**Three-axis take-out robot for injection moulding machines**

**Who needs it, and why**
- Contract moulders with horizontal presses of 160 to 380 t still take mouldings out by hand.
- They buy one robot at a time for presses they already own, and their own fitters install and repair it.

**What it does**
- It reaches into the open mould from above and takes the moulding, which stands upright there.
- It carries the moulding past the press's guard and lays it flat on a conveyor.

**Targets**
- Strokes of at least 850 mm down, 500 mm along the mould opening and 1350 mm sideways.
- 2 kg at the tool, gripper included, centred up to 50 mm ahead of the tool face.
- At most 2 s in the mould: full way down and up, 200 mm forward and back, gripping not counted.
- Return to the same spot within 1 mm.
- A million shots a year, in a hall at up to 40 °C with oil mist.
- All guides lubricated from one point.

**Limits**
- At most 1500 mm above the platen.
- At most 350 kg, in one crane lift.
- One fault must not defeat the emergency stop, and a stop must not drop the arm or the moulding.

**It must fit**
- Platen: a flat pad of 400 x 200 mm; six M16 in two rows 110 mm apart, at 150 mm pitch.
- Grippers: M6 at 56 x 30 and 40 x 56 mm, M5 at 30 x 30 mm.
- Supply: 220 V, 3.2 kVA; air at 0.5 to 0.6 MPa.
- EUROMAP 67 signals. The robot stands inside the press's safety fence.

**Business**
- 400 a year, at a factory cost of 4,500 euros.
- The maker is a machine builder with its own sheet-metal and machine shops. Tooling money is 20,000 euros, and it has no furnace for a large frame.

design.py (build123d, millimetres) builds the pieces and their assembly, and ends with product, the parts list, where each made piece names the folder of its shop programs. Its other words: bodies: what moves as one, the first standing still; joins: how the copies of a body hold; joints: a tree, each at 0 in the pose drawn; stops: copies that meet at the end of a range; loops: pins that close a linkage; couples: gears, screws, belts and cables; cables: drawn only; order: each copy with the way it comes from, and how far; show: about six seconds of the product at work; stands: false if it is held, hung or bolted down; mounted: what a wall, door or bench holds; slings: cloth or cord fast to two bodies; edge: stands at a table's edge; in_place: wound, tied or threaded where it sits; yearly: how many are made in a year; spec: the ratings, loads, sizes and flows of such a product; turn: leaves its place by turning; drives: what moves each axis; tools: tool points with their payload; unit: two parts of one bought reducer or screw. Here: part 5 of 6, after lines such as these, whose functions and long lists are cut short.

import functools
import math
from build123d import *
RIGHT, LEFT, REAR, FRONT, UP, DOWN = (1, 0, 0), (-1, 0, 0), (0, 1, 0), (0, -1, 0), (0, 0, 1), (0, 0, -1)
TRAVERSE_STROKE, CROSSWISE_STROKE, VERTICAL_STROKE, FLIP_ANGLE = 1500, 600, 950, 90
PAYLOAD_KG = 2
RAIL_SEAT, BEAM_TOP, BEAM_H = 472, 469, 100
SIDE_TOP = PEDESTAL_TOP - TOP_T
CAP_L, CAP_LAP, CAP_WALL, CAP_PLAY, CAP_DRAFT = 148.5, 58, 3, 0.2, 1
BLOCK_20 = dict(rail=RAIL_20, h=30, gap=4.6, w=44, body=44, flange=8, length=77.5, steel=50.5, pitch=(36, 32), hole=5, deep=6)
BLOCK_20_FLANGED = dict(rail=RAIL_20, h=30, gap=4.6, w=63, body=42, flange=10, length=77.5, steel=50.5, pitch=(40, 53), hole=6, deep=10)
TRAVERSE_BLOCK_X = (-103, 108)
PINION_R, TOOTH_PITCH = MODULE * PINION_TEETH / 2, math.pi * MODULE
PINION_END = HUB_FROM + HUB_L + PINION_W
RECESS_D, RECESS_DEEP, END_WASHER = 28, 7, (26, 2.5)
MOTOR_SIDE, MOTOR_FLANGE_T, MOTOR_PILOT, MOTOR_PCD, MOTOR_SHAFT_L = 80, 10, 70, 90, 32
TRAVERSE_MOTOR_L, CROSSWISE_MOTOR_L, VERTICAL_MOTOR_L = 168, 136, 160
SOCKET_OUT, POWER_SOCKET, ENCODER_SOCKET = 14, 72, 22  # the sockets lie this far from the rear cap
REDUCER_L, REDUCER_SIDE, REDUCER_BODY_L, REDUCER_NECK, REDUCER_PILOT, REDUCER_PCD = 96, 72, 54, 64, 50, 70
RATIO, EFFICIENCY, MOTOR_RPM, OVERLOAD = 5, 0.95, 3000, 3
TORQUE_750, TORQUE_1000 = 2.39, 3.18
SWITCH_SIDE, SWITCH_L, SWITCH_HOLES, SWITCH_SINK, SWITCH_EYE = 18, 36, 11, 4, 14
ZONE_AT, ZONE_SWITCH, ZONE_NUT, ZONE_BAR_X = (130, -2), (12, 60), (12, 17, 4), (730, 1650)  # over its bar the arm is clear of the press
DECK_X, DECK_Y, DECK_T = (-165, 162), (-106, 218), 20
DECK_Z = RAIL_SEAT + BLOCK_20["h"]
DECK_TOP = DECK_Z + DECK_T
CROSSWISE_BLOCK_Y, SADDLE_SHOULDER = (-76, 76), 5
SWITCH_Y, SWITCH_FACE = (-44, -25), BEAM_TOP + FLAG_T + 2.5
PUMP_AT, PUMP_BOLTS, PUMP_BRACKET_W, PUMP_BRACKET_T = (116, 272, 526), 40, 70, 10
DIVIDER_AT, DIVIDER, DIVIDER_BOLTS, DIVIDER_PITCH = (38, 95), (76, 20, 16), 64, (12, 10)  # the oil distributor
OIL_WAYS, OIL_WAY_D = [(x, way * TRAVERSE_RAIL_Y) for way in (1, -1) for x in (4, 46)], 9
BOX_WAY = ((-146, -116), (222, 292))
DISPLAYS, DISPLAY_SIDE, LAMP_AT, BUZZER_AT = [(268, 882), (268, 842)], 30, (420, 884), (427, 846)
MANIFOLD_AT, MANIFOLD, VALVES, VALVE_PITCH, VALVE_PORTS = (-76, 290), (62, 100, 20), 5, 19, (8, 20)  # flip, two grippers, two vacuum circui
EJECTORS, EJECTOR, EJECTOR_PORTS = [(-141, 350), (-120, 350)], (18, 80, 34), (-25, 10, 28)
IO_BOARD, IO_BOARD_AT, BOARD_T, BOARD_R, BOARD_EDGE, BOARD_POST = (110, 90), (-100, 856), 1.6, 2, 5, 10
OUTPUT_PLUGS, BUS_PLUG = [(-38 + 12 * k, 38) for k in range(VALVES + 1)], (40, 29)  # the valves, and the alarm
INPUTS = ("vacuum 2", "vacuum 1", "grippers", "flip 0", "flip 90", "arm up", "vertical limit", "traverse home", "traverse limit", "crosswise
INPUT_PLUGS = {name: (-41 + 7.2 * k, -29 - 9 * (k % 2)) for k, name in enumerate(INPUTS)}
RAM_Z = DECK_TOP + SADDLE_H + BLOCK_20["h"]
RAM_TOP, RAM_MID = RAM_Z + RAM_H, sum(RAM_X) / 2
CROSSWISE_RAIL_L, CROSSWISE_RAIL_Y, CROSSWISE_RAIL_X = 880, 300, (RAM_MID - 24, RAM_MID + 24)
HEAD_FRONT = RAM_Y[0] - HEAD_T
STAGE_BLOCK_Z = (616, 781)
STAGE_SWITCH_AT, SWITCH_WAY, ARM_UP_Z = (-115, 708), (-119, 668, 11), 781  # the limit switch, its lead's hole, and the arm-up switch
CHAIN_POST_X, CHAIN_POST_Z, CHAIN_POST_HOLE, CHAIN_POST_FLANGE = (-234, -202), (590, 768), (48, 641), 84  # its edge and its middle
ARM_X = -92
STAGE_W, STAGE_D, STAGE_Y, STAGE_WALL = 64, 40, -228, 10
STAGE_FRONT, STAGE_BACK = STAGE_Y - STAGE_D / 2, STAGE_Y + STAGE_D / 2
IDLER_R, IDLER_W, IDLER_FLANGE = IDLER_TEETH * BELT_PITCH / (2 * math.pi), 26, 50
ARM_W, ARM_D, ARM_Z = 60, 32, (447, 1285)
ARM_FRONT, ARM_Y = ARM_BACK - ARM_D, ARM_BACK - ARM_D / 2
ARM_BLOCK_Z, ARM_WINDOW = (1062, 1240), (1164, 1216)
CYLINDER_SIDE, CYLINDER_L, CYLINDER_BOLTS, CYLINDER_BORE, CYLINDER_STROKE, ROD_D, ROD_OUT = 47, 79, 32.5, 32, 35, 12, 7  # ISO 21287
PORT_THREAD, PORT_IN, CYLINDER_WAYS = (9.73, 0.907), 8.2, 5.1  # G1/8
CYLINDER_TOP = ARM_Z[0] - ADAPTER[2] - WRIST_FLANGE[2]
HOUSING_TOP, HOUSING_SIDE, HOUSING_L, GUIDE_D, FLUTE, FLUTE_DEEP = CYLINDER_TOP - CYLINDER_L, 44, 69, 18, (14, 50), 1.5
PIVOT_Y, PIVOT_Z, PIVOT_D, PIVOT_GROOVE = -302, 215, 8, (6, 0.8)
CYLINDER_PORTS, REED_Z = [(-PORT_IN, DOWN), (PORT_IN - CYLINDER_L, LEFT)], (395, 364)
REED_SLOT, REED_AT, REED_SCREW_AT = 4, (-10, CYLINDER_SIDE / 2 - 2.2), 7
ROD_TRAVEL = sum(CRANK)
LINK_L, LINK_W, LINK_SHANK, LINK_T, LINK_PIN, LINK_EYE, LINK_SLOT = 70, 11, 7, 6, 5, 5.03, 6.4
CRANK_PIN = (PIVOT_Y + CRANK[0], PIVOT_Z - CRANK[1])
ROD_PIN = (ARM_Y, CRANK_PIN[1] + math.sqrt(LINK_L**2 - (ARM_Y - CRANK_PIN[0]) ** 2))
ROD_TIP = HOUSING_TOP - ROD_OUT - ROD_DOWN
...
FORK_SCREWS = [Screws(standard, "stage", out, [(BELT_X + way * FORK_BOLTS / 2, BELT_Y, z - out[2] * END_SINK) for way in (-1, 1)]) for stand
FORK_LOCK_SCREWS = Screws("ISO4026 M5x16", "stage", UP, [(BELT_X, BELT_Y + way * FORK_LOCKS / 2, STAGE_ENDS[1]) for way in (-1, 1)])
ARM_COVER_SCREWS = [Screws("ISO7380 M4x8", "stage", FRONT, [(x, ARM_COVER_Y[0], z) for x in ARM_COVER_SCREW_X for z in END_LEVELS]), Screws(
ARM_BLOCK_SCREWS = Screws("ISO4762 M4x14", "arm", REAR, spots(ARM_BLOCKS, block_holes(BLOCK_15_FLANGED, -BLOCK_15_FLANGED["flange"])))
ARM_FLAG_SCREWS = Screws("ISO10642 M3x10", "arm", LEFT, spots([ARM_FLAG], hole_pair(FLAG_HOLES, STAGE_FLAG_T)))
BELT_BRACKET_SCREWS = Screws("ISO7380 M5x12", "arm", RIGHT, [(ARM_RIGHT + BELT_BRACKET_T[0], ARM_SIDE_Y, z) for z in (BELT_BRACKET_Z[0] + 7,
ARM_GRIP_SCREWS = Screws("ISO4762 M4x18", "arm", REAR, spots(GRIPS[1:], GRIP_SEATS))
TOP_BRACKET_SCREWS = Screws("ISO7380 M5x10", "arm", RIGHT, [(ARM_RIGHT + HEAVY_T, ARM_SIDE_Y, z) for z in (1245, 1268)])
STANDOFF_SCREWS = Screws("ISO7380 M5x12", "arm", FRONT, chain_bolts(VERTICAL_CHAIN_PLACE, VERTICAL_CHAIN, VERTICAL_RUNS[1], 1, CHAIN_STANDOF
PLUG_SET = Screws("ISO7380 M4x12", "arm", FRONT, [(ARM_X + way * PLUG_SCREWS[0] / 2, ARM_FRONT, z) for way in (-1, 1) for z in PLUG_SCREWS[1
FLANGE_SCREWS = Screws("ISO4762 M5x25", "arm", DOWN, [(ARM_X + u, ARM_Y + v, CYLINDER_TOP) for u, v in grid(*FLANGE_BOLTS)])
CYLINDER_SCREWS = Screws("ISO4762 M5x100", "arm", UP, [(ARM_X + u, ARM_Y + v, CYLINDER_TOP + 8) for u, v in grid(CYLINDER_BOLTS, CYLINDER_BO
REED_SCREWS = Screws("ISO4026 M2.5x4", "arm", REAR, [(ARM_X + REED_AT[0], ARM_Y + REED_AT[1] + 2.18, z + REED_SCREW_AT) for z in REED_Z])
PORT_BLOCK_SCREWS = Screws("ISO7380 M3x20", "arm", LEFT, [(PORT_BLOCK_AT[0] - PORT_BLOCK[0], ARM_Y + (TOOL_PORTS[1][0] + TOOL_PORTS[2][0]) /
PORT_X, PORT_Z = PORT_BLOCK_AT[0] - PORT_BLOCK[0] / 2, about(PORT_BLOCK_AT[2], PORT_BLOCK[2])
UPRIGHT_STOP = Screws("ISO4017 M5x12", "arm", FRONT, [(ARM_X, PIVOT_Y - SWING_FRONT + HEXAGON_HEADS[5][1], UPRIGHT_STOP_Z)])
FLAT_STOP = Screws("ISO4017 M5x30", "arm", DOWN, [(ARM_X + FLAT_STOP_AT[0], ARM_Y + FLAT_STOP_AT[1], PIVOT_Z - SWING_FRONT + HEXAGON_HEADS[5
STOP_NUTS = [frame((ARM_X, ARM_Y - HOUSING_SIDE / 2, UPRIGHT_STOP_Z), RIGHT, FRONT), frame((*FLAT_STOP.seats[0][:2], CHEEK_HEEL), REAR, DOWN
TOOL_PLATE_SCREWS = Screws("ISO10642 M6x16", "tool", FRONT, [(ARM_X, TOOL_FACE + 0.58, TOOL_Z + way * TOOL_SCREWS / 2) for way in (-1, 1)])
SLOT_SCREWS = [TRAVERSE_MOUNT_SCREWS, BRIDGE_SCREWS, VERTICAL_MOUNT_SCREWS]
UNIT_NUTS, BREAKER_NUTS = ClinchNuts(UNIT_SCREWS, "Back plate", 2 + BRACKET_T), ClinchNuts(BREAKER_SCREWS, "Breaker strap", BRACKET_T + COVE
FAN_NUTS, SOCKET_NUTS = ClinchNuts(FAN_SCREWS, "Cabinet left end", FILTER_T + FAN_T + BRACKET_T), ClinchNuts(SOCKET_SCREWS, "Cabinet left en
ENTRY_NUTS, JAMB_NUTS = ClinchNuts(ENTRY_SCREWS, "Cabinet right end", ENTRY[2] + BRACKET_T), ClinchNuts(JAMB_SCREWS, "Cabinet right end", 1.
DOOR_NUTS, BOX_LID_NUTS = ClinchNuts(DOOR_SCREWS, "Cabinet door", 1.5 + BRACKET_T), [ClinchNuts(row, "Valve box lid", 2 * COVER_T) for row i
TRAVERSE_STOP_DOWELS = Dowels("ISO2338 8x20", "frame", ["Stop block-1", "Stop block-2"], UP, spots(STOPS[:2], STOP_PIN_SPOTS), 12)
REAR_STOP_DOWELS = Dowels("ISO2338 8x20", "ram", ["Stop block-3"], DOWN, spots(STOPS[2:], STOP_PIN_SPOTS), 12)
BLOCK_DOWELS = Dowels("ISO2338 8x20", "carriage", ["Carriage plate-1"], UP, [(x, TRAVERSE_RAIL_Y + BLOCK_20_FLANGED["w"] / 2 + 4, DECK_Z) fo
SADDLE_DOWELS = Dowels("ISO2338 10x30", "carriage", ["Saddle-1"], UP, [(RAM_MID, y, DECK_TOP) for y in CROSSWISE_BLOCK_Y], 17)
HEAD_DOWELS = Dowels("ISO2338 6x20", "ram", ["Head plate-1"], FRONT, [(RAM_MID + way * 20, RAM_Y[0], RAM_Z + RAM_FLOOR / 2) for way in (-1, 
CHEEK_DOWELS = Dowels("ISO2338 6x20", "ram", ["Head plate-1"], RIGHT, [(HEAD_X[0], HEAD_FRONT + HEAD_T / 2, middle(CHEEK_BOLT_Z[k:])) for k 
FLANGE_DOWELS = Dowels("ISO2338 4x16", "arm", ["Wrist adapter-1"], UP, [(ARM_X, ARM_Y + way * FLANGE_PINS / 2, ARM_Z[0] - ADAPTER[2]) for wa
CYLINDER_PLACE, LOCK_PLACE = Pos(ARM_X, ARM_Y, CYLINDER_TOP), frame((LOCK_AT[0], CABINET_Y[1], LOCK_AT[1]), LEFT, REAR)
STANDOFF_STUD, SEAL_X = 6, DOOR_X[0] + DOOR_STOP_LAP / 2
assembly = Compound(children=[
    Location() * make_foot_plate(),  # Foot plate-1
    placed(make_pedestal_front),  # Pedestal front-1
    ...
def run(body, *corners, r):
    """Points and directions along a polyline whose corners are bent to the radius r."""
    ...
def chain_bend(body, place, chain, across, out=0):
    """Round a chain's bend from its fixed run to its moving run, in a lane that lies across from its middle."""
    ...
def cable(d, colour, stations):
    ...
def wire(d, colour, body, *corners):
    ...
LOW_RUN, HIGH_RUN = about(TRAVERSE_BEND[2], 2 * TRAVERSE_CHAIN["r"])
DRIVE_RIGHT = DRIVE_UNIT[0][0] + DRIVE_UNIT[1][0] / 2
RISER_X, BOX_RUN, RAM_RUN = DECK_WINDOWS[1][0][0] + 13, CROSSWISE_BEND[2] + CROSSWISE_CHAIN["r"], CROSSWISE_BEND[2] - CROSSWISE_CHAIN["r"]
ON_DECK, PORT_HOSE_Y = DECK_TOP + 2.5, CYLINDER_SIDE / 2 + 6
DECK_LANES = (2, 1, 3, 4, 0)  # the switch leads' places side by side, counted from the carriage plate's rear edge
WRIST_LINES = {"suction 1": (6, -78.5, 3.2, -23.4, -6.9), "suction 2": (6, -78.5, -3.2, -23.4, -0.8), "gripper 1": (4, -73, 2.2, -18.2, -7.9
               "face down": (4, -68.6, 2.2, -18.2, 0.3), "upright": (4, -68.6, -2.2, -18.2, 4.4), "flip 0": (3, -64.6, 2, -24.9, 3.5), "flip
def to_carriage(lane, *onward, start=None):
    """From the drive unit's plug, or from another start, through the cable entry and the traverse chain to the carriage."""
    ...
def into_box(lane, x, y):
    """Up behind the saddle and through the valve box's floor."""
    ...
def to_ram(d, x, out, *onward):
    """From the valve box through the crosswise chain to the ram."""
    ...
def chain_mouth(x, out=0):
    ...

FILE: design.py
def to_head(name, out, *onward):
    """A switch lead from the valve board through the crosswise chain, and forward on the ram."""
    x, z = -83.5, RAM_TOP + 3
    return cable(3, "black", run("carriage", *from_board(INPUT_PLUGS[name], 330), *chain_mouth(x, out), r=9) + to_ram(3, x, out, (x, 100, RAM_RUN - out), (x + out - 4, 60, z), (x + out - 4, -90 - 5 * out, z), *onward))


def to_wrist(name, start, *onward):
    """From the valve box through the crosswise chain, over the ram, through the vertical chain, and down inside the arm."""
    k, sizes = list(WRIST_LINES).index(name), [line[0] + 0.4 for line in WRIST_LINES.values()]
    d, x, out, u, v = WRIST_LINES[name]
    beside, (front, rear) = sum(sizes[:k]) + sizes[k] / 2, about(VERTICAL_BEND[1], 2 * VERTICAL_CHAIN["r"])
    lane, turn, dive, level = VERTICAL_BEND[0] - sum(sizes) / 2 + beside, -beside, CHAIN_POST_HOLE[1], ARM_WINDOW[0] + 14 + 0.8 * beside
    stations = run("carriage", *start, *chain_mouth(x, out), r=3 * d)
    stations += to_ram(d, x, out, (x, turn, RAM_RUN - out), (lane, turn, RAM_RUN - out), (lane, turn - 50, dive), (lane, rear, dive), (lane, rear, VERTICAL_CHAIN_ENDS[0] + CHAIN_END))
    stations += chain_bend("stage", VERTICAL_CHAIN_PLACE, VERTICAL_CHAIN, lane - VERTICAL_BEND[0])
    inside = [(lane, front, VERTICAL_CHAIN_ENDS[1] + 10), (lane, front, level), (-168, ARM_Y + v, level), (ARM_X + u, ARM_Y + v, level), (ARM_X + u, ARM_Y + v, ARM_Z[0] - 2), (ARM_X + u - 7.6, ARM_Y + v, CYLINDER_TOP + 4)]
    return cable(d, "black" if d == 3 else "blue", stations + run("arm", *inside, *[(ARM_X + a, ARM_Y + b, z) for a, b, z in onward], r=3 * d))


def to_port(k):
    """Down into a fitting on the port block."""
    y, d = TOOL_PORTS[k]
    return [(PORT_X - ARM_X, y, PORT_Z[1] + z) for z in (FITTINGS[d][1] + 3 * d, 4)]


def socket(motor, length, back, u=0, v=0, w=0):
    """A point beside a motor's plug."""
    return tuple((MOTORS[motor] * Pos(MOTOR_SIDE / 2 + SOCKET_OUT / 2 + u, v, length - back + w)).position)


def from_valve(k, port):
    x, y, z = MANIFOLD_AT[0] + VALVE_PORTS[port], MANIFOLD_AT[1] + VALVE_PITCH * (k - 2), BOX_FLOOR + MANIFOLD[2] + 34
    return [(x, y, z), (x, y, z + 17)]


def from_ejector(k, port=1):
    x, y, z = EJECTORS[k][0], EJECTOR_PORTS[port], BOX_FLOOR + EJECTOR[2] + 8
    return [(x, EJECTORS[k][1] + y, z), (x, EJECTORS[k][1] + y, z + 22)]


def from_board(at, y=242, place=IO_BOARD_PLACE):
    """Out of a socket on the valve board, as far as y."""
    x, face, z = (place * Pos(*at, BOARD_T)).position
    return [(x, face, z), (x, y, z)]

def from_relays(name, y):
    return from_board(RELAY_PLUGS[name], y, RELAY_BOARD_PLACE)


def from_earth_bar(k, y):
    """Out of a way of the earth bar, as far as y."""
    (x, z), (wide, high, deep) = EARTH_BAR
    return [(x + wide / 9 * (k - 3.5), v, z - high / 2 + 9) for v in (PANEL_Y + deep, y)]


def to_ring(k):
    """Into the barrel of the ring terminal on an earth stud."""
    return spots([EARTH_STUDS[k]], [(u, 0, EARTH_NUT[2] + 2) for u in (38, 17.8)])


def from_socket(kind, u, v, x):
    """From the back of a socket in the cabinet's left end, as far as x."""
    return [(reach, kind["at"][0] + u, kind["at"][1] + v) for reach in (CABINET_X[0] + 14, x)]


def over_deck(x, k):
    """A switch lead flat along the carriage plate's rear edge, where the ram's stop passes over it, and up to the valve board."""
    lane = DECK_LANES[k]
    y, riser, way = DECK_Y[1] - 2 - 3.2 * lane, BOX_WAY[0][0] + 4, 286 - 4 * lane
    return [(x, y, ON_DECK), (riser - 18 + 3.5 * lane, y, ON_DECK), (riser, way, 700), (riser, way, 800), *from_board(INPUT_PLUGS[INPUTS[7 + k]], way)[::-1]]


def oil_line(column, row, height, *onward):
    """Up from one of the distributor's outlets, and on to a ball block's nipple."""
    x, y = DIVIDER_AT[0] + DIVIDER_PITCH[0] * (column - 1.5), DIVIDER_AT[1] + DIVIDER_PITCH[1] * (row - 0.5)
    return wire(4, "clear", "carriage", (x, y, DECK_TOP + DIVIDER[2] + 6), *[(*p, height)[:3] for p in ((x, y), *onward)])


def through_deck(k):
    """Down an oil way, to the inner end of the traverse block beside it."""
    (x, y), z = OIL_WAYS[k], DECK_Z - 7
    return [(x, y), (x, y, z), (TRAVERSE_BLOCK_X[k % 2] + (-1) ** k * BLOCK_20["length"] / 2, y, z)]


def into_saddle(k):
    """Through the saddle's channel, to the inner end of a crosswise block."""
    x, side, lane = CROSSWISE_RAIL_X[k % 2], (1, -1)[k // 2], -18 + 4.5 * k
    y = side * (23 - 5 * (k % 2 != k // 2))
    return [(lane, 55), (lane, y), (x, y), (x, side * (CROSSWISE_BLOCK_Y[1] - BLOCK_20["length"] / 2))]


Z_POWER, Z_ENCODER = socket(0, TRAVERSE_MOTOR_L, POWER_SOCKET, w=-11), socket(0, TRAVERSE_MOTOR_L, ENCODER_SOCKET, v=9)
X_POWER, X_ENCODER = socket(1, CROSSWISE_MOTOR_L, POWER_SOCKET, w=-11), socket(1, CROSSWISE_MOTOR_L, ENCODER_SOCKET, u=SOCKET_OUT / 2)
Y_POWER, Y_ENCODER = socket(2, VERTICAL_MOTOR_L, POWER_SOCKET, v=-11), socket(2, VERTICAL_MOTOR_L, ENCODER_SOCKET, v=-9)

# Electrics
#   220 V 15 A  mains gland > two-pole breaker C16, which takes a padlock > line filter > two contactors in series > drive unit (three axes, 18 A peak each)
#               line filter > terminals > 24 V supply; the braking resistor hangs on the drive unit's bus
#   Earth       the mains cable's green core > earth bar, on the bare back plate > drive unit, line filter, supply, and the studs of cabinet, beam and door (2.5 mm2)
#               each motor's goes through its power cable to the drive unit
#   24 V 4 A    supply > drive unit's logic, safety relay, relay board > fan (0.15 A), and by the I/O cable > valve board
#   Motors      traverse, crosswise, vertical: one 8 mm power cable (4 x 1.5 mm2) and one 6 mm encoder cable each, from the drive unit's plugs
#   Brake       24 V 0.5 A through the safety relay's first contact > the drive unit's brake output > two cores in the vertical power cable
#   Stop        two channels, each through the cabinet's button, the hand controller's, and the press's stop and guard contacts > safety relay
#               two of its contacts each hold a contactor and one of the drive unit's stop inputs; the third gives RUN: the 24 V of the valve coils and of the press permits
#               when it drops, the drive unit brakes all axes and then takes their torque off, the brake closes, and every valve stays as it is
#               it starts only on the reset button, in series with both contactors' mirror contacts; two more contacts of each button lie in the press's stop circuit
#   Press       37-pin socket, EUROMAP 67 signals. Out: mould area free; enable mould close, mould open, ejector forward, ejector back
#               in: mould open, mould closed, ejector forward, ejector back, automatic, reject
#               the mould-area-free relay is fed straight from the arm-up switch, which reads the inner arm, or from the outside switch, by a core of the I/O cable
#   Terminals   the conveyor's signals (second gland) and the air pressure switch (small gland) > drive unit's inputs
#   Valve board ten valve coils, and lamp with buzzer (outputs); seven proximity, two reed, two vacuum and two gripper switches (inputs, all switching plus)
#   Air 0.6 MPa venting valve > regulator > 8 mm hose > manifold > flip cylinder (2 hoses), grippers (2), vacuum generators > 6 mm suction hoses (2) and vacuum switches
#               every valve has two coils, and keeps its side without power; with open cups the vacuum switches see about -20 kPa, and they are set to -50
#   Oil         hand pump > distributor > the eight traverse and crosswise blocks; the four vertical blocks are greased by hand
CABLES = [
    wire(10, "black", "frame", (CABINET_X[0] - 70, *GLANDS[0]), (240, *GLANDS[0]), (330, BREAKER_AT[0], 400), (712, BREAKER_AT[0], 400), (712, BREAKER_AT[0], BREAKER_AT[1] + BREAKER[1] / 2)),
    wire(6, "black", "frame", (712, BREAKER_AT[0], BREAKER_AT[1] - BREAKER[1] / 2), (712, BREAKER_AT[0], 120), (560, 145, 120), (560, 145, 143)),
    wire(6, "black", "frame", (595, 145, 178), (668, 145, 178), (668, 145, 200.5)),
    wire(6, "black", "frame", (668, 190, 275.5), (668, 190, 296), (620, 190, 296), (620, 190, 275.5)),
    wire(6, "black", "frame", (620, 185, 200.5), (620, 185, 180), (560, 185, 180), (560, 185, 232.5)),
    wire(5, "black", "frame", (525, 150, 186), (500, 150, 186)),
    wire(5, "black", "frame", (410, 150, 213), (410, 150, 229), (300, 150, 229), (300, 150, 245)),
    wire(5, "black", "frame", (610, 135, 374), (610, 135, 358), (DRIVE_RIGHT, 135, 358)),
    wire(3, "green", "frame", (707, BREAKER_AT[0], 270), (640, BREAKER_AT[0], 270), *from_earth_bar(7, BREAKER_AT[0])[::-1]),
    wire(3, "green", "frame", *from_earth_bar(0, 200), (266, 200, 229), (266, 200, 245)),
    wire(3, "green", "frame", *from_earth_bar(1, 230), (423, 230, 232.5)),
    wire(3, "green", "frame", *from_earth_bar(6, 155), (500, 155, 160), (525, 155, 160)),
    wire(3, "green", "frame", *from_earth_bar(2, EARTH_AT[1]), *to_ring(0)),
    wire(3, "green", "frame", *from_earth_bar(3, 253), (522, 253, 388), *to_ring(1)),
    cable(3, "green", run("frame", *from_earth_bar(4, 272), (590, 272, DOOR_EARTH_AT[1]), r=9) + run("door", *to_ring(2), r=9)),
    wire(4, "red", "frame", (300, 200, 365), (300, 200, 380), (331, 200, 380), (331, 200, 355)),
    wire(4, "red", "frame", (300, 180, 365), (300, 180, 392), (365, 180, 392), (365, 180, 377.5)),
    wire(4, "red", "frame", *from_relays("supply", 180), (275, 180, 245)),
    *[wire(2, colour, "frame", *[(x + way, y - way, z) for x, y, z in (*from_relays("fan", 212), (212, 212, 195), (212, *FAN_AT))], (CABINET_X[0] - 2, FAN_AT[0] - way, FAN_AT[1])) for colour, way in (("red", 1.25), ("black", -1.25))],
    wire(4, "red", "frame", (CABINET_X[0] + 40, *STOP_BUTTON_AT), (331, *STOP_BUTTON_AT), (331, 226, 225), (331, 226, 255)),
    wire(4, "red", "frame", (CABINET_X[0] + 40, 233, 171), (234, 233, 171), *from_socket(PRESS_SOCKET, 9, 7, 234)[::-1]),
    *[wire(2, "red", "frame", (CABINET_X[0] + 40, RESET_AT[0] + way, RESET_AT[1]), (250, RESET_AT[0] + way, RESET_AT[1]), (324, 230 + way, 200), (324, 230 + way, 255)) for way in (-1.25, 1.25)],
    wire(4, "red", "frame", *from_socket(PENDANT_SOCKET, 7, 0, 326), (326, 215, 355)),
    wire(5, "red", "frame", *from_socket(PRESS_SOCKET, -7, 7, 331), (331, 138, 355)),
    wire(5, "red", "frame", (337, 216, 255), (337, 216, 224), (632, 216, 224), (632, 201, 224)),
    wire(3, "red", "frame", (636, 201, 250), (636, 214, 250), (660, 214, 250), (660, 201, 250)),
    wire(4, "red", "frame", *from_relays("run", 170), (325, 170, 238), (325, 170, 255)),
    wire(5, "red", "frame", (337, 225, 355), (337, 225, 395), (375, 225, 395), (375, 225, 377.5)),  # safety relay > drive unit: both stop inputs, and the brake's 24 V
    wire(5, "grey", "frame", *from_relays("drive", 165), (366, 190, 209), (366, 190, 232.5)),
    wire(6, "grey", "frame", *from_relays("permits", 160), (242, 160, 142), *from_socket(PRESS_SOCKET, -4, -7, 242)[::-1]),
    wire(5, "grey", "frame", *from_relays("press", 172), (232, 172, 134), *from_socket(PRESS_SOCKET, 4, -7, 228)[::-1]),
    wire(6, "grey", "frame", *from_socket(PENDANT_SOCKET, -4, 4, 385), (385, 196, 377.5)),
    wire(10, "black", "frame", (CABINET_X[0] - 70, *GLANDS[1]), (320, *GLANDS[1]), (435, GLANDS[1][0], 196), (435, 159, 196)),
    wire(4, "black", "frame", (REGULATOR_AT[0] + 16, REGULATOR_AT[1] + 28, 362), (40, REGULATOR_AT[1] + 28, 362), (120, *SMALL_GLAND_AT), (215, *SMALL_GLAND_AT), (250, 142, 120), (404, 142, 120), (404, 142, 179)),
    wire(5, "grey", "frame", (470, 145, 213), (470, 145, 232.5)),
    cable(8, "black", to_carriage(0, (25, 131, HIGH_RUN), (25, 131, 565), (*Z_POWER[:2], 600), Z_POWER)),
    cable(6, "black", to_carriage(1, (10, 139, HIGH_RUN), (10, 139, 555), (20, Z_ENCODER[1], 590), (20, *Z_ENCODER[1:]), Z_ENCODER)),
    cable(8, "black", to_carriage(2, (-120, 147, HIGH_RUN), (-120, 147, 765), (*X_POWER[:2], 765), X_POWER)),
    cable(6, "black", to_carriage(3, (-120, 155, HIGH_RUN), (-120, 155, X_ENCODER[2]), (-70, *X_ENCODER[1:]), X_ENCODER)),
    cable(8, "black", to_carriage(4, *into_box(4, -124, 240), (-124, 240, 790), (-104, 325, BOX_RUN), *chain_mouth(-97)) + to_ram(8, -97, 0, (-97, 110, RAM_RUN), (*Y_POWER[:2], RAM_RUN), Y_POWER)),
    cable(6, "black", to_carriage(5, *into_box(5, -124, 250), (-124, 250, 783), (-98, 335, BOX_RUN - 4), *chain_mouth(-89)) + to_ram(6, -89, 0, (-89, 130, RAM_RUN), (*Y_ENCODER[:2], RAM_RUN + 10), Y_ENCODER)),
    cable(7, "grey", to_carriage(6, *into_box(6, -135, 256), (-135, 256, 790), (-150, 256, 840), *from_board(BUS_PLUG, 256)[::-1], start=[*from_relays("carriage", 268), (600, 268, 300), (680, *ENTRY_WAYS[6])])),
    cable(8, "blue", to_carriage(7, *into_box(7, -131, 266), (-131, 266, 757), (MANIFOLD_AT[0] - MANIFOLD[0] / 2, 266, 757),
                                 start=[(REGULATOR_AT[0] + 39, *REGULATOR_AT[1:]), (90, *REGULATOR_AT[1:]), (130, 188, 441), (790, 188, 441), (790, 188, LOW_RUN)])),
    *[wire(3, "black", "carriage", (SWITCH_X, y, SWITCH_Z + SWITCH_L / 2), (SWITCH_X, y, 549 - 3.5 * k), (114 + 3.2 * k, y, 549 - 3.5 * k), (114 + 3.2 * k, y + 50, ON_DECK), *over_deck(114 + 3.2 * k, k)) for k, y in enumerate(SWITCH_Y)],
    *[wire(3, "black", "carriage", (x, y, RAM_SWITCH_Z - SWITCH_L / 2), (x, y, ON_DECK), *over_deck(x, 2 + k)) for k, (x, y) in enumerate(zip((-9.5, -13), RAM_SWITCH_Y))],
    wire(3, "black", "carriage", (*ZONE_AT, SWITCH_FACE + ZONE_SWITCH[1]), (*ZONE_AT, 556), (120.4, 48, ON_DECK), *over_deck(120.4, 4)),
    *[wire(3, "black", "carriage", *from_board(OUTPUT_PLUGS[k], y), (MANIFOLD_AT[0] - 14, y, 850), (MANIFOLD_AT[0] - 14, y, BOX_FLOOR + MANIFOLD[2] + 38)) for k in range(VALVES) for y in [MANIFOLD_AT[1] + VALVE_PITCH * (k - 2)]],
    *[wire(3, "black", "carriage", *from_board(INPUT_PLUGS[f"vacuum {k + 1}"], 240), (-78, y, z), (BOX_WALL - 24, y, z)) for k, (y, z) in enumerate(DISPLAYS)],
    wire(3, "black", "carriage", *from_board(OUTPUT_PLUGS[VALVES], 340), (CROSSWISE_BEND[0], 375, LAMP_AT[1]), (CROSSWISE_BEND[0], *LAMP_AT), (BOX_WALL - 24, *LAMP_AT)),
    wire(3, "black", "carriage", *[(x, LAMP_AT[0] + 6, LAMP_AT[1] - 4) for x in (BOX_WALL - 24, -72)], (-72, 448, 875), (-43, 448, 875), (-43, BUZZER_AT[0] + 10, BUZZER_AT[1] + 11)),
    *[wire(4, "blue", "carriage", *from_valve(3 + k, 0), *from_ejector(k, 0)[::-1]) for k in (0, 1)],
    *[wire(4, "blue", "carriage", from_ejector(k, 2)[0], (*from_ejector(k, 2)[0][:2], z - 8), (-92, y, z - 8), (BOX_WALL - 24, y, z - 8)) for k, (y, z) in enumerate(DISPLAYS)],
    to_head("arm up", -2, (-150, -100, RAM_TOP + 3), (-150, -125, ARM_UP_Z), (-172, -150, ARM_UP_Z), *spots([ARM_UP_SWITCH], [(u, 0, SWITCH_SIDE / 2) for u in (-SWITCH_L / 2 - 9, -SWITCH_L / 2)])),
    to_head("vertical limit", 2, (SWITCH_WAY[0], -135, RAM_TOP + 3), (SWITCH_WAY[0], -150, SWITCH_WAY[1]), *[(SWITCH_WAY[0], HEAD_FRONT - SWITCH_SIDE / 2, z) for z in (SWITCH_WAY[1], STAGE_SWITCH_AT[1] - SWITCH_L / 2)]),
    to_wrist("suction 1", from_ejector(0), (-31, -6.9, 372), *to_port(1)),
    to_wrist("suction 2", from_ejector(1), (-31, -0.8, 382), *to_port(2)),
    to_wrist("gripper 1", from_valve(1, 0), (-25.8, -7.9, 405), (-25.8, -15, 375), *to_port(0)),
    to_wrist("gripper 2", from_valve(2, 0), (-25.8, -3.8, 400), (-25.8, 17.5, 362), *to_port(3)),
    to_wrist("face down", from_valve(0, 1), (-25.8, 0.3, 404), (-25.8, PORT_HOSE_Y, 366), (-25.8, PORT_HOSE_Y, HOUSING_TOP + PORT_IN), (-13, PORT_HOSE_Y, HOUSING_TOP + PORT_IN)),
    to_wrist("upright", from_valve(0, 0), (-25.8, 4.4, 408), (-25.8, PORT_HOSE_Y, 380), (0, PORT_HOSE_Y, 380), (0, PORT_HOSE_Y, CYLINDER_TOP - PORT_IN - 13)),
    *[to_wrist(name, from_board(INPUT_PLUGS[name], 335), (-32.5, WRIST_LINES[name][4], top), (-32.5, 35, z), (REED_AT[0], 35, z), (REED_AT[0], CYLINDER_SIDE / 2, z)) for name, top, z in zip(("flip 90", "flip 0"), (412, 405), REED_Z)],
    to_wrist("grippers", from_board(INPUT_PLUGS["grippers"], 335), (-29.3, 6.5, 405), (-29.3, 16, 385), (-33, 23, 350), *[(PORT_X - ARM_X, TOOL_SOCKET_Y, z) for z in (PORT_Z[1] + 12, PORT_Z[0] + SOCKET_THREAD[2])]),
    wire(4, "clear", "carriage", (PUMP_AT[0] + 31, PUMP_AT[1] + 4, PUMP_AT[2] + 30), (162, PUMP_AT[1] + 4, PUMP_AT[2] + 30), (162, 234, 534), (130, 234, 530), (130, DIVIDER_AT[1], 530), (DIVIDER_AT[0] + DIVIDER[0] / 2, DIVIDER_AT[1], 530)),
    oil_line(0, 1, 558, *through_deck(0)), oil_line(3, 1, 570, *through_deck(1)), oil_line(0, 0, 558, (4, 45), *through_deck(2)), oil_line(3, 0, 558, (10, 45), (10, -70), *through_deck(3)),
    *[oil_line(column, row, 562 + 4 * (k % 2), *into_saddle(k)) for k, (column, row) in enumerate(((1, 1), (1, 0), (2, 1), (2, 0)))],
]


# ---------------------------------------------------------------- product

def copies(name, *numbers):
    return [f"{name}-{n}" for n in numbers]


def first(*names):
    return [f"{name}-1" for name in names]

def screws_on(body):
    return [copy for row in Screws.sets + ClinchNuts.sets + Dowels.sets if row.body == body for copy in row.copies]


def washers(k):
    """Those under the screws that clamp drive k in its slots."""
    return copies("Washer", *range(4 * k + 1, 4 * k + 5))


def made(material, finish, *names):
    return {name: {"folder": name.lower().replace(" ", "_"), "material": material, "finish": finish} for name in names}


def bought(name, material, finish, grams, *threads):
    return {"bought": name, "material": material, "finish": finish, "grams": grams, **({"threads": list(threads)} if threads else {})}


def thread(d, points, way, depth, male=False, pitch=None):
    return [{"male": male, "d": d, "pitch": pitch or THREADS[d][0], "from": list(p), "to": list(Vector(p) + Vector(way) * depth)} for p in points]


def block_threads(kind):
    return thread(kind["hole"], block_holes(kind, 0), DOWN, kind["deep"])


def chain_threads(chain, length, side):
    return thread(5, chain_bolts(Location(), chain, length, side), (0, -side, 0), chain["floor"])


def put(names, way, travel):
    return {"put": names, "from": way, "travel": travel}


def group(name, way, travel, *steps):
    """Built aside, then put in."""
    return [{"group": name, "steps": list(steps)}, put([f"@{name}"], way, travel)]


def lay(names):
    return {"put": names}


def drive_steps(k, mount):
    """Mount, key, pinion and motor go onto the reducer; the unit then enters along its axis, the pinion sliding into mesh."""
    axis, _, out = DRIVE_BODIES[k]
    under, side, n, name = tuple(-v for v in out), tuple(DRIVES[k].x_axis.direction), k + 1, axis.capitalize()
    return group(f"{axis} drive", out, 70, lay([f"Reducer {part}-{n}" for part in ("case", "output", "input")]), put([mount], under, 60), REDUCER_SCREWS[k].step(),
                 put(copies("Parallel key", n), side, 20), put(copies("Pinion", n), under, 40), put(copies("Pinion washer", n), under, 10), PINION_SCREWS[k].step(),
                 put(first(f"{name} motor", f"{name} rotor"), out, 40), MOTOR_SCREWS[k].step()) + [put(washers(k), out, 10), SLOT_SCREWS[k].step()]


def end_steps(k, plate, *bumpers):
    """An end plate with its bumpers and fork goes onto the stage."""
    n, out = k + 1, STAGE_ENDS_OUT[k][0]
    inward = tuple(-v for v in out)
    return group(f"stage end {n}", out, 90, lay([plate]), put(list(bumpers), inward, 14), put(copies("Idler fork", n), inward, 10), FORK_SCREWS[k].step()) + [STAGE_END_SCREWS[k].step()]


def idler_steps(n):
    """Each bush is pressed into its loose bearing, with the anvil under the inner ring. The bearings are pressed into the idler by their outer rings, and it goes into its fork."""
    bearings = [step for m, way in ((2 * n - 1, LEFT), (2 * n, RIGHT))
                for step in group(f"idler bearing {m}", way, 15, lay(copies("Bearing outer ring", m) + copies("Bearing inner ring", m)), put(copies("Idler bush", m), way, 15))]
    return group(f"idler {n}", FRONT, 60, lay(copies("Idler pulley", n)), *bearings)


def earth_steps(k, path):
    """A nut, the ring terminal and the second nut go onto an earth stud."""
    return [{"put": [name], "path": path} for name in (f"Earth nut-{2 * k + 1}", f"Ring terminal-{k + 1}", f"Earth nut-{2 * k + 2}")]


STEEL, SHEET, ALLOY, EXTRUSION = "mild steel S235", "steel DC01", "aluminium 6061-T6", "aluminium 6063-T6"
WHITE, BLACK = "white paint", "black plastic"
REDUCER = "planetary reducer 1:5, 80 frame, 19 mm keyed shaft, lip seals, for 1.9 kN radial load 44 mm from its face"
SERVOS = {"Traverse": ("AC servo motor 220 V 1000 W 3.18 N m 3000 rpm, 17-bit encoder", 2900), "Crosswise": ("AC servo motor 220 V 750 W 2.39 N m 3000 rpm, 17-bit encoder", 2200),
          "Vertical": ("AC servo motor 220 V 750 W 2.39 N m 3000 rpm, 17-bit encoder, 24 V spring brake 4 N m", 2800)}
CYLINDER, PUMP, REGULATOR = "double-acting cylinder ISO 21287, bore 32, stroke 35, with C-slots for sensors", "hand-lever oil pump 0.35 l", "air filter regulator G1/4 with gauge, 24 V pressure switch and lockable venting valve"
HINGE_UNIT, LOCK, VACUUM_SWITCH = "cabinet hinge 40 x 40", "quarter-turn cam lock for a double-bit key, with friction spring", "digital vacuum switch 24 V, panel mount"
PEDESTAL = first("Foot plate", "Pedestal front", "Pedestal rear", "Pedestal web", "Pedestal rib", "Pedestal belly", "Pedestal top", "Traverse beam")
SEAT_BARS, PROXIMITY = ["Rail pad-1", "Rail pad-2", "Rack riser-1"], "4 mm range, 24 V PNP"
MM_A_DEGREE = math.pi * PINION_R / 180
SPEED = round(MOTOR_RPM / RATIO * 6 * MM_A_DEGREE)


def servo(joint, motor, torque, **more):
    force = torque * RATIO * EFFICIENCY / (PINION_R / 1000)
    return {"joint": joint, "by": first(f"{motor} motor", f"{motor} rotor"), "rated": round(force), "peak": round(OVERLOAD * force), "speed": SPEED, **more}


def slide(name, on, moves, at, axis, stroke):
    return {"name": name, "type": "slide", "on": on, "moves": moves, "at": at, "axis": axis, "range": [0, stroke]}


def hinge(name, on, at, axis, **more):
    return {"name": name, "type": "hinge", "on": on, "moves": name, "at": list(at), "axis": axis, **more}


product = {
    "name": "Three-axis servo take-out robot",
    "yearly": 400,
    "pieces": {
        **made(STEEL, WHITE, "Foot plate", "Pedestal front", "Pedestal rear", "Pedestal web", "Pedestal rib", "Pedestal belly", "Pedestal top", "Traverse beam", "Eye boss", "Rail pad", "Rack riser",
               "Valve box leg", "Leg brace", "Top bracket"),
        **made(SHEET, WHITE, "Chain tray", "Cabinet shell", "Cabinet right end", "Cabinet left end", "Cabinet door", "Door stop", "Carriage hood", "Hood side",
               "Valve box", "Valve box crown", "Valve box lid", "Chain trough", "Ram end plate", "Head cover", "Chain post", "Arm cover"),
        **made(SHEET, "zinc steel", "Back plate", "Breaker strap", "Switch guard", "Stage flag", "Arm flag"),
        **made(STEEL, "zinc steel", "Switch flag", "Zone bar", "Ram flag", "Switch bracket", "Pinion washer", "Cabinet spacer", "Chain hanger"),
        **made("ABS", "white plastic", "End cap"),
        **made("steel C45", "blackened steel", "Traverse rack", "Crosswise rack", "Vertical rack", "Idler axle", "Idler bush", "Pivot pin", "Crosshead"),
        **made("phosphor bronze", "bronze", "Flip link"),
        **made("case-hardening steel 16MnCr5", "blackened steel", "Pinion"),
        **made(ALLOY, "aluminium", "Stop block", "Carriage plate", "Saddle", "Drive post", "Drive mount", "Drive bridge", "Hood lug", "Head cheek", "Belt anchor",
               "Idler fork", "Belt bracket", "Wrist adapter", "Wrist flange", "Wrist housing", "Swing block", "Port block"),
        **made(ALLOY, "#2a2a2c aluminium", "Head plate", "Stage bottom plate", "Stage top plate", "Tool plate"),
        **made(EXTRUSION, WHITE, "Ram", "Middle stage", "Inner arm", "Pump bracket"),
        **made("FR4", "green plastic", "Relay board", "Valve board"),
        "Traverse rail": bought("profile rail HGR20 x 1940", "steel", "steel", 4290),
        "Crosswise rail": bought("profile rail HGR20 x 880", "steel", "steel", 1940),
        "Stage rail": bought("profile rail HGR20 x 780", "steel", "steel", 1720),
        "Arm rail": bought("profile rail HGR15 x 750", "steel", "steel", 1090),
        "Traverse block": bought("ball block HGW20CC with wipers", "steel", "blackened steel", 400, *block_threads(BLOCK_20_FLANGED)),
        "Ball block": bought("ball block HGH20CA with wipers", "steel", "blackened steel", 300, *block_threads(BLOCK_20)),
        "Arm block": bought("ball block HGW15CC with wipers", "steel", "blackened steel", 170),
        **{f"{axis} motor": bought(name, "aluminium", "black paint", grams - 700) for axis, (name, grams) in SERVOS.items()},
        **{f"{axis} rotor": bought(name, "steel", "steel", 700) for axis, (name, _) in SERVOS.items()},
        "Reducer case": bought(REDUCER, "aluminium", "aluminium", 1300, *thread(5, [(u, v, 0) for u, v, _ in REDUCER_SEATS], UP, 13), *thread(6, [(u, v, REDUCER_L) for u, v in grid(SQUARE_90, SQUARE_90)], DOWN, 11)),
        "Reducer output": bought(REDUCER, "steel", "steel", 450, *thread(6, [(0, 0, RECESS_DEEP - PINION_END + 0.5)], UP, 17)),
        "Reducer input": bought(REDUCER, "steel", "steel", 300),
        "Parallel key": bought("parallel key DIN6885 A 6 x 6 x 25, steel C45", "steel", "steel", 7),
        "Bumper": bought("polyurethane buffer 34 x 44, M8 stud", "polyurethane rubber", "#e08a14 plastic", 55, *thread(8, [(0, 0, 0)], DOWN, 11, True)),
        "Small bumper": bought("polyurethane buffer 25 x 20, M6 stud", "polyurethane rubber", "#e08a14 plastic", 15, *thread(6, [(0, 0, 0)], DOWN, 11, True)),
        "Arm bumper": bought("polyurethane buffer 20 x 15, M6 stud", "polyurethane rubber", "#e08a14 plastic", 9, *thread(6, [(0, 0, 0)], DOWN, 11, True)),
        "Timing belt": bought("timing belt HTD 5M-1610, 20 wide, polyurethane with steel cords", "polyurethane rubber", "black rubber", 135),
        "Idler pulley": bought("idler pulley HTD 5M, 28 teeth, flanged, for two 6000 bearings", "aluminium", "aluminium", 75),
        "Belt clamp": bought("belt clamp plate HTD 5M, 20 wide", "aluminium", "aluminium", 32),
        "Bearing outer ring": {"bought": "BEARING 6000"},
        "Bearing inner ring": {"bought": "BEARING 6000"},
        "Earth nut": bought("serrated flange nut M5, class 8, zinc plated, DIN 6923", "steel", "zinc steel", 2.1, *thread(5, [(0, 0, 0)], UP, EARTH_NUT[2])),
        "Ring terminal": bought("crimp ring terminal M5, 1.5-2.5 mm2", "copper", "tin", 0.9),
        "Stop nut": {"bought": "ISO4035 M5"},
        "Axle clip": {"bought": "DIN6799 6"},
        "Pivot clip": {"bought": "DIN6799 6"},
        "Link pin": {"bought": "ISO2338 5x16"},
        "Pivot bush": bought("flanged sintered bush 8 x 12 x 8, flange 16 x 2", "sintered bronze SINT-A50, oil-soaked", "bronze", 4.48),
        "Traverse chain": bought("cable chain 29 x 68, R85; end links with steel M5 inserts and tie combs", "PA6", BLACK, 1900, *chain_threads(TRAVERSE_CHAIN, TRAVERSE_RUNS[0], -1)),
        "Crosswise chain": bought("cable chain 26 x 44, R63; end links with steel M5 inserts and tie combs", "PA6", BLACK, 900, *chain_threads(CROSSWISE_CHAIN, CROSSWISE_RUNS[1], 1)),
        "Vertical chain": bought("closed cable chain 19 x 42, R63; end links with steel M5 inserts and tie combs", "PA6", BLACK, 550, *chain_threads(VERTICAL_CHAIN, VERTICAL_RUNS[0], -1), *chain_threads(VERTICAL_CHAIN, VERTICAL_RUNS[1], 1)),
        "Flip cylinder": bought(CYLINDER, "aluminium", "aluminium", 325, *thread(PORT_THREAD[0], [(0, CYLINDER_SIDE / 2, z) for z, _ in CYLINDER_PORTS], FRONT, 7, pitch=PORT_THREAD[1])),
        "Piston rod": bought(CYLINDER, "steel", "chrome", 64, *thread(8, [(0, 0, ROD_TIP - CYLINDER_TOP)], UP, 14)),
        "Reed switch": bought("cylinder reed switch 24 V, for a 4 mm C-slot", "PA6", BLACK, 1, *thread(2.5, [(0, 1.5, REED_SCREW_AT)], FRONT, 3, pitch=0.45)),
        "Flow valve": bought("one-way flow control, banjo G1/8 for 4 mm tube, with sealing ring", "brass", "nickel", 16, *thread(PORT_THREAD[0], [(0, 0, 0)], DOWN, 6, True, PORT_THREAD[1])),
        **{f"{use} fitting": bought(f"push-in fitting M5 for {tube} mm tube, round, with hexagon socket and sealing ring", "brass", "nickel", tube, *thread(5, [(0, 0, 0)], DOWN, FITTING_STUD[1], True))
           for use, tube in (("Gripper", 4), ("Suction", 6))},
        "Tool socket": bought("circular socket M8 A, 4 pins, keyed, M8 x 1 thread", "brass", "nickel", 6, *thread(8, [(0, 0, 0)], DOWN, SOCKET_THREAD[2], True, SOCKET_THREAD[1])),
        "Valve manifold": bought("manifold with five two-coil 5/2 solenoid valves 24 V 1 W, silencers, six push-in fittings and four blanking plugs", "aluminium", "aluminium", 750, *thread(4, [(u, v, 0) for u, v in MANIFOLD_BOLTS], UP, 11)),
        "Vacuum generator": bought("vacuum generator, 1.0 mm nozzle, 24 l/min, for 6 mm hose, with silencer", "aluminium", BLACK, 120, *thread(4, [(u, v, 0) for u, v in EJECTOR_BOLTS], UP, 11)),
        "Vacuum switch": bought(VACUUM_SWITCH, "ABS", "dark grey plastic", 40),
        "Vacuum display": bought(VACUUM_SWITCH, "acrylic", BLACK, 1),
        "Signal lamp": bought("signal lamp 22 mm, amber LED 24 V 0.5 W", "PC", "#f09a10 plastic", 20, *thread(22, [(0, 0, 0)], DOWN, 14, True, 1.5)),
        "Buzzer": bought("buzzer 24 V 0.4 W", "ABS", BLACK, 10, *thread(3, [(way * 24, 0, 0) for way in (-1, 1)], DOWN, 7)),
        "Oil pump body": bought(PUMP, "aluminium", "aluminium", 650, *thread(6, [(way * PUMP_BOLTS / 2, 0, 0) for way in (-1, 1)], UP, 12)),
        "Oil pump reservoir": bought(PUMP, "PC", "#5a3420 plastic", 90),
        "Oil pump lever": bought(PUMP, "aluminium", "black paint", 220),
        "Oil distributor": bought("oil distributor, eight metering outlets for 4 mm tube", "aluminium", "aluminium", 90),
        "Edge grommet": bought("rubber grommet 30 x 70, for a 7.5 mm panel", "rubber", "black rubber", 5),
        "Regulator body": bought(REGULATOR, "aluminium", "light grey paint", 460),
        "Regulator knob": bought(REGULATOR, "acetal (POM)", BLACK, 40),
        "Regulator bowl": bought(REGULATOR, "PC", "grey plastic", 70),
        "Home switch": bought(f"inductive proximity switch 18 x 18, end-sensing, {PROXIMITY}, normally open", "ABS", "#e8701a plastic", 30),
        "Limit switch": bought(f"inductive proximity switch 18 x 18, end-sensing, {PROXIMITY}, normally closed", "ABS", "#e6c81e plastic", 30),
        "Vertical limit switch": bought(f"inductive proximity switch 18 x 18, top-sensing, {PROXIMITY}, normally closed", "ABS", "#e6c81e plastic", 30),
        "Zone switch": bought(f"inductive proximity switch M12 x 1, {PROXIMITY}, normally open", "brass", "nickel", 30, *thread(12, [(0, 0, 0)], UP, ZONE_SWITCH[1], True, 1)),
        "Switch nut": bought("lock nut M12 x 1", "brass", "nickel", 4, *thread(12, [(0, 0, 0)], DOWN, ZONE_NUT[2], pitch=1)),
        "Drive unit": bought("three-axis servo drive with controller, 220 V 3 kW, two-channel safe stop input (SS1, STO), separate brake supply, with its plugs", "aluminium", "dark grey paint", 4200),
        "Power supply": bought("power supply 220 V to 24 V 100 W, enclosed", "aluminium", "aluminium", 520),
        "Safety relay": bought("safety relay 24 V, two channels, monitored reset and contactor feedback, three force-guided contacts", "PA6", "#e6c81e plastic", 190),
        "Contactor": bought("contactor 18 A with mirror contact, 24 V coil with suppressor", "PA6", "grey plastic", 360),
        "Earth bar": bought("earth bar, 8 ways", "brass", "brass", 70),
        "Line filter": bought("mains filter 250 V 20 A", "steel", "zinc steel", 250),
        "Braking resistor": bought("braking resistor 50 ohm 100 W", "aluminium", "aluminium", 120),
        "Terminal strip": bought("terminal strip, 12 ways, 25 A, with cover", "PA6", BLACK, 130),
        "Circuit breaker": bought("circuit breaker, two poles, C16, lockable off", "PA6", "light grey plastic", 220),
        "Cable entry": bought("split cable entry frame with eight slit grommets and strain relief", "PA6", BLACK, 70),
        "Fan": bought("fan 80 x 80 x 25, 24 V 3.6 W, with finger guard", "PBT-GF30", BLACK, 90),
        "Fan filter": bought("oil-mist filter 80 x 80 x 10 for an 80 mm fan, washable knitted mesh in a frame", "aluminium", "aluminium", 40),
        "Cable gland": bought("cable gland M20 x 1.5", "PA6", BLACK, 12, *thread(20, [(0, 0, 0)], DOWN, 10, True, 1.5)),
        "Gland nut": bought("lock nut M20 x 1.5", "PA6", BLACK, 2, *thread(20, [(0, 0, 0)], DOWN, 5, pitch=1.5)),
        "Small gland": bought("cable gland M12 x 1.5", "PA6", BLACK, 4, *thread(12, [(0, 0, 0)], DOWN, 10, True, 1.5)),
        "Small gland nut": bought("lock nut M12 x 1.5", "PA6", BLACK, 1, *thread(12, [(0, 0, 0)], DOWN, 5, pitch=1.5)),
        "Panel nut": bought("panel nut M22 x 1.5", "PA6", BLACK, 2, *thread(22, [(0, 0, 0)], DOWN, 5, pitch=1.5)),
        "Panel socket": bought("circular flange socket, 19 pins, keyed", "zinc", "nickel", 45),
        "Press socket": bought("circular flange socket, 37 pins, keyed", "zinc", "nickel", 80),
        "Emergency stop": bought("emergency stop button 22 mm, four contacts, normally closed", "PA6", "#c81e1e plastic", 50, *thread(22, [(0, 0, 0)], DOWN, 14, True, 1.5)),
        "Reset button": bought("push button 22 mm, one contact, normally open", "PA6", "#1e5ac8 plastic", 30, *thread(22, [(0, 0, 0)], DOWN, 14, True, 1.5)),
        "Panel post": bought("hexagon standoff M4 x 15, tapped through", "brass", "brass", 5, *thread(4, [(0, 0, 0)], UP, PANEL_POST)),
        "Chain standoff": bought("male-female hexagon standoff M5 x 40 + 6", "steel", "zinc steel", 24, *thread(5, [(0, 0, 0)], UP, CHAIN_STANDOFF / 3), *thread(5, [(0, 0, CHAIN_STANDOFF)], UP, STANDOFF_STUD, True)),
        "Board post": bought("hexagon standoff M3 x 10, tapped through", "brass", "brass", 2, *thread(3, [(0, 0, 0)], UP, BOARD_POST)),
        "Jamb leaf": bought(HINGE_UNIT, "zinc", "black paint", 18),
        "Door leaf": bought(HINGE_UNIT, "zinc", "black paint", 14),
        "Lock barrel": bought(LOCK, "zinc", "black paint", 55, *thread(19, [(0, 0, 0)], DOWN, 12, True, 1)),
        "Lock insert": bought(LOCK, "zinc", "black paint", 10, *thread(4, [(0, 0, -LOCK_DEEP - 2)], UP, 9)),
        "Lock tongue": bought("cam lock tongue 38 mm, cranked, with a ramped end", "steel", "zinc steel", 14),
        "Door seal": bought("self-adhesive EPDM foam strip 8 x 6", "EPDM foam", "black rubber", 2),
        "Lock nut": bought("lock nut M19 x 1", "zinc", "zinc steel", 4, *thread(19, [(0, 0, 0)], DOWN, 4, pitch=1)),
        "Washer": {"bought": "ISO7089 M6"},
        **{row.name: {"bought": f"CLINCH M{row.d}"} for row in ClinchNuts.sets},
        **{row.name: {"bought": row.standard} for row in Screws.sets + Dowels.sets},
    },
    "bodies": {
        "frame": PEDESTAL,
        "door": first("Cabinet door", "Lock barrel", "Lock nut", "Door seal") + copies("Door leaf", 1, 2) + copies("Earth nut", 5, 6) + ["Ring terminal-3"] + screws_on("door"),
        "lock": first("Lock insert", "Lock tongue") + screws_on("lock"),
        "carriage": [*copies("Traverse block", 1, 2, 3, 4), *copies("Ball block", 1, 2, 3, 4), *copies("Hood lug", 1, 2, 3, 4), *copies("Board post", 5, 6, 7, 8), "Panel nut-2", *washers(0), *washers(1),
                     *(copy for name in ("Reducer case", "Home switch", "Limit switch", "Switch nut", "Chain hanger", "Vacuum generator", "Vacuum switch", "Vacuum display") for copy in copies(name, 1, 2)),
                     *first("Carriage plate", "Saddle", "Drive post", "Drive bridge", "Drive mount", "Traverse motor", "Crosswise motor", "Carriage hood", "Hood side", "Switch guard", "Switch bracket",
                            "Pump bracket", "Oil pump body", "Oil pump reservoir", "Oil pump lever", "Oil distributor", "Edge grommet", "Valve box leg", "Leg brace", "Valve box", "Valve box crown", "Valve box lid", "Valve manifold",
                            "Signal lamp", "Buzzer", "Valve board", "Zone switch", "Crosswise chain"), *screws_on("carriage")],
        "ram": [*copies("Crosswise rail", 1, 2), *copies("Ram flag", 1, 2), *copies("Ball block", 5, 6), *copies("Bumper", 3, 4), "Stop block-3", "Drive mount-2", "Reducer case-3", "Home switch-3", *washers(2),
                *first("Ram", "Ram end plate", "Crosswise rack", "Chain trough", "Vertical limit switch", "Head plate", "Head cheek", "Belt anchor", "Belt clamp", "Head cover", "Chain post",
                       "Vertical motor", "Vertical chain"), *screws_on("ram")],

        "stage": [*(copy for name in ("Idler fork", "Idler axle", "Axle clip", "Stage flag") for copy in copies(name, 1, 2)), *copies("Bearing inner ring", 1, 2, 3, 4), *copies("Idler bush", 1, 2, 3, 4), "Bumper-5",
                  *first("Middle stage", "Stage rail", "Arm rail", "Vertical rack", "Stage bottom plate", "Stage top plate", "Small bumper", "Arm bumper", "Timing belt", "Arm cover"), *screws_on("stage")],
        "lower idler": ["Idler pulley-1", *copies("Bearing outer ring", 1, 2)],
        "upper idler": ["Idler pulley-2", *copies("Bearing outer ring", 3, 4)],
        "arm": [*(copy for name in ("Arm block", "Reed switch", "Flow valve", "Chain standoff", "Stop nut") for copy in copies(name, 1, 2)), "Belt clamp-2",
                *copies("Gripper fitting", 1, 2, 3, 4), *copies("Suction fitting", 1, 2, 3, 4),
                *first("Inner arm", "Arm flag", "Belt bracket", "Top bracket", "Wrist adapter", "Wrist flange", "Flip cylinder", "Wrist housing", "Port block", "Tool socket", "Pivot pin", "Pivot clip"), *screws_on("arm")],
        "rod": first("Piston rod", "Crosshead", "Link pin"),
        "link": ["Flip link-1"],
        "tool": first("Swing block", "Tool plate") + copies("Pivot bush", 1, 2) + ["Link pin-2"] + screws_on("tool"),
        **{f"{axis} pinion": [f"{name}-{k + 1}" for name in ("Pinion", "Reducer output", "Parallel key", "Pinion washer")] + screws_on(f"{axis} pinion") for k, (axis, _, _) in enumerate(DRIVE_BODIES)},
        **{f"{axis} rotor": [f"{axis.capitalize()} rotor-1", f"Reducer input-{k + 1}"] for k, (axis, _, _) in enumerate(DRIVE_BODIES)},
    },
    "joins": [
        *([side, other, "weld"] for side in PEDESTAL[1:3] for other in (PEDESTAL[0], *PEDESTAL[3:7])),
        *([other, "Traverse beam-1", "weld"] for other in ("Pedestal top-1", *copies("Eye boss", 1, 2), *SEAT_BARS)),
        ["Leg brace-1", "Valve box leg-1", "weld"], ["Door seal-1", "Cabinet door-1", "glue"],
        *(["Cabinet shell-1", end, "weld"] for end in first("Cabinet left end", "Cabinet right end")),
        ["Door stop-1", "Cabinet left end-1", "weld"], ["Hood side-1", "Carriage hood-1", "weld"], ["Valve box crown-1", "Valve box-1", "weld"],
        *([switch, "Valve box-1", "snap"] for switch in copies("Vacuum switch", 1, 2)),
        *([f"Bearing outer ring-{n}", f"Idler pulley-{(n + 1) // 2}", "press"] for n in (1, 2, 3, 4)),
        *([f"Idler bush-{n}", f"Bearing inner ring-{n}", "press"] for n in (1, 2, 3, 4)),
        *(join for row in Dowels.sets for join in row.joins),
        *([nut, row.sheet, "press"] for row in ClinchNuts.sets for nut in row.copies),
        *([bush, "Swing block-1", "press"] for bush in copies("Pivot bush", 1, 2)), ["Link pin-1", "Crosshead-1", "press"], ["Link pin-2", "Swing block-1", "press"],
        *([f"Axle clip-{n}", f"Idler axle-{n}", "snap"] for n in (1, 2)), ["Pivot clip-1", "Pivot pin-1", "snap"],
    ],
    "joints": [
        slide("traverse", "frame", "carriage", [0, 0, BEAM_TOP], RIGHT, TRAVERSE_STROKE),
        slide("crosswise", "carriage", "ram", [RAM_MID, 0, RAM_Z], FRONT, CROSSWISE_STROKE),
        slide("vertical", "ram", "stage", [ARM_X, STAGE_Y, middle(STAGE_BLOCK_Z)], DOWN, VERTICAL_STROKE / 2),
        slide("telescope", "stage", "arm", [ARM_X, STAGE_FRONT, middle(ARM_BLOCK_Z)], DOWN, VERTICAL_STROKE / 2),
        {**hinge("flip", "arm", (ARM_X, PIVOT_Y, PIVOT_Z), RIGHT, range=[0, FLIP_ANGLE]), "moves": "tool"},
        slide("rod", "arm", "rod", [ARM_X, ARM_Y, HOUSING_TOP], UP, round(ROD_TRAVEL + LINK_L - ROD_PIN[1] + CRANK_PIN[1], 2)),
        hinge("link", "rod", (ARM_X, *ROD_PIN), RIGHT),
        *(hinge(f"{axis} {part}", body, place.position, out) for place, (axis, body, out) in zip(DRIVES, DRIVE_BODIES) for part in ("pinion", "rotor")),
        *(hinge(f"{level} idler", "stage", place.position, RIGHT) for level, place in zip(("lower", "upper"), IDLERS)),
        hinge("lock", "door", LOCK_PLACE.position, REAR, range=[0, 90], holds_by=first("Lock insert", "Lock barrel")),
        hinge("door", "frame", (*HINGE_AXIS, HINGE_Z[0]), DOWN, range=[0, 180], after={"lock": 90}, holds_by="hand"),
    ],
    "stops": [{"joint": "flip", "at": at, "between": ["Tool plate-1", bolt.copies[0]]} for at, bolt in ((0, UPRIGHT_STOP), (FLIP_ANGLE, FLAT_STOP))],
    "loops": [{"between": ["link", "tool"], "at": [ARM_X, *CRANK_PIN], "axis": RIGHT}],
    "couples": [
        *({"follows": f"{axis} pinion", "drive": axis, "ratio": way / MM_A_DEGREE, "between": [f"Pinion-{k + 1}", f"{axis.capitalize()} rack-1"]} for k, ((axis, _, _), way) in enumerate(zip(DRIVE_BODIES, (1, 1, -1)))),
        *({"follows": f"{axis} rotor", "drive": f"{axis} pinion", "ratio": RATIO, "between": [f"Reducer input-{k + 1}", f"Reducer output-{k + 1}"], "unit": True} for k, (axis, _, _) in enumerate(DRIVE_BODIES)),
        {"follows": "telescope", "drive": "vertical", "ratio": 1, "between": ["Belt clamp-2", "Belt clamp-1"], "belt": "Timing belt-1"},
        {"follows": "lower idler", "drive": "vertical", "ratio": 180 / (math.pi * IDLER_R), "between": ["Idler pulley-1", "Belt clamp-1"], "belt": "Timing belt-1"},
        {"follows": "upper idler", "drive": "lower idler", "between": ["Idler pulley-2", "Idler pulley-1"], "belt": "Timing belt-1"},
    ],
    "slings": [["Traverse chain-1", "frame", "carriage"], ["Crosswise chain-1", "carriage", "ram"], ["Vertical chain-1", "ram", "arm"]],
    "drives": [
        servo("traverse", "Traverse", TORQUE_1000), servo("crosswise", "Crosswise", TORQUE_750), servo("vertical", "Vertical", TORQUE_750, brake=True),
        {"joint": "flip", "by": first("Flip cylinder", "Piston rod"), "rated": 4.8, "peak": 5.8, "speed": 225},  # face down, on the rod's side of the piston, at 0.5 and 0.6 MPa; upright it holds 6.6 and 7.9
    ],
    "tools": [{"on": "Tool plate-1", "at": [ARM_X, TOOL_FACE, TOOL_Z], "payload_kg": PAYLOAD_KG}],
    "cables": CABLES,
    "order": [
        lay(PEDESTAL[:1]), put(PEDESTAL[1:3], UP, 20), put(PEDESTAL[3:6], UP, SIDE_TOP), put(PEDESTAL[6:7], UP, 20), put(PEDESTAL[7:], UP, 20), put(copies("Eye boss", 1, 2), UP, 25), put(SEAT_BARS, UP, 20),
        put(copies("Traverse rail", 1, 2), UP, 20), TRAVERSE_RAIL_SCREWS.step(), put(["Traverse rack-1"], UP, 30), TRAVERSE_RACK_SCREWS.step(),
        put(copies("Switch flag", 1, 2, 3) + ["Zone bar-1"], UP, 30), TRAVERSE_FLAG_SCREWS.step(), put(copies("Traverse block", 1, 2, 3, 4), LEFT, 460),
        *group("carriage", UP, 30, lay(["Carriage plate-1"]), BLOCK_DOWELS.step(), put(["Drive post-1"], UP, 10), POST_SCREWS.step(), put(["Switch bracket-1"], FRONT, 10), SWITCH_BRACKET_SCREWS.step(),
               put(["Oil distributor-1"], UP, 10), DIVIDER_SCREWS.step(), *group("zone switch", UP, 50, lay(["Zone switch-1"]), put(["Switch nut-2"], UP, 20)), put(["Switch nut-1"], DOWN, 30)), DECK_SCREWS.step(),
        *(step for n, way in ((1, RIGHT), (2, LEFT)) for step in group(f"stop {n}", UP, 30, lay(copies("Stop block", n)), TRAVERSE_STOP_DOWELS.step(n - 1), put(copies("Bumper", n), way, 14))), TRAVERSE_STOP_SCREWS.step(),
        put(["End cap-1"], LEFT, CAP_LAP + 5), put(["End cap-2"], RIGHT, CAP_LAP + 5), *(row.step() for row in CAP_SCREWS),
        *group("saddle", UP, 30, lay(["Saddle-1"]), SADDLE_DOWELS.step(), put(copies("Ball block", 1, 2, 3, 4), UP, 10), SADDLE_BLOCK_SCREWS.step()), SADDLE_SCREWS.step(), SADDLE_TAIL_SCREWS.step(),
        *group("ram", FRONT, 1100, lay(["Ram-1"]), put(copies("Crosswise rail", 1, 2), DOWN, 10), CROSSWISE_RAIL_SCREWS.step(), put(["Crosswise rack-1"], RIGHT, 25), CROSSWISE_RACK_SCREWS.step(),
               put(["Ram end plate-1"], REAR, 10), RAM_END_SCREWS.step(), put(["Chain trough-1"], UP, 10), TROUGH_SCREWS.step(), put(copies("Ram flag", 1, 2), DOWN, 10), RAM_FLAG_SCREWS.step(),
               *group("head", FRONT, 50, lay(["Head plate-1"]), HEAD_DOWELS.step(), CHEEK_DOWELS.step(), put(["Bumper-4"], REAR, 14), put(["Head cheek-1"], LEFT, 10), CHEEK_SCREWS.step(), put(["Belt anchor-1"], FRONT, 10), ANCHOR_SCREWS.step()),
               HEAD_SCREWS.step(), put(["Vertical limit switch-1"], FRONT, 10), STAGE_SWITCH_SCREWS.step()),
        *group("stop 3", DOWN, 30, lay(["Stop block-3"]), REAR_STOP_DOWELS.step(), put(["Bumper-3"], FRONT, 14)), REAR_STOP_SCREWS.step(),
        *group("stage", FRONT, 120, lay(["Middle stage-1"]), put(["Stage rail-1"], LEFT, 10), STAGE_RAIL_SCREWS.step(), put(["Arm rail-1"], FRONT, 10), ARM_RAIL_SCREWS.step(),
               put(["Vertical rack-1"], REAR, 10), VERTICAL_RACK_SCREWS.step(), put(copies("Stage flag", 1, 2), REAR, 10), STAGE_FLAG_SCREWS.step(), put(copies("Ball block", 5, 6), DOWN, 310),
               *end_steps(0, "Stage bottom plate-1", "Bumper-5", "Arm bumper-1"), *end_steps(1, "Stage top plate-1", "Small bumper-1"), *idler_steps(1), *idler_steps(2),
               {"put": ["Timing belt-1"], "in_place": "wound"},  # the belt is endless: it goes in together with both idlers, before their axles
               put(copies("Idler axle", 1, 2), RIGHT, 50), put(copies("Axle clip", 1, 2), FRONT, 20), FORK_LOCK_SCREWS.step()), STAGE_BLOCK_SCREWS.step(),
        *drive_steps(2, "Drive mount-2"), *drive_steps(1, "Drive bridge-1"), *drive_steps(0, "Drive mount-1"),
        *group("arm", UP, 930, lay(["Inner arm-1"]), put(copies("Arm block", 1, 2), REAR, 10), ARM_BLOCK_SCREWS.step(), put(["Arm flag-1"], LEFT, 10), ARM_FLAG_SCREWS.step()),
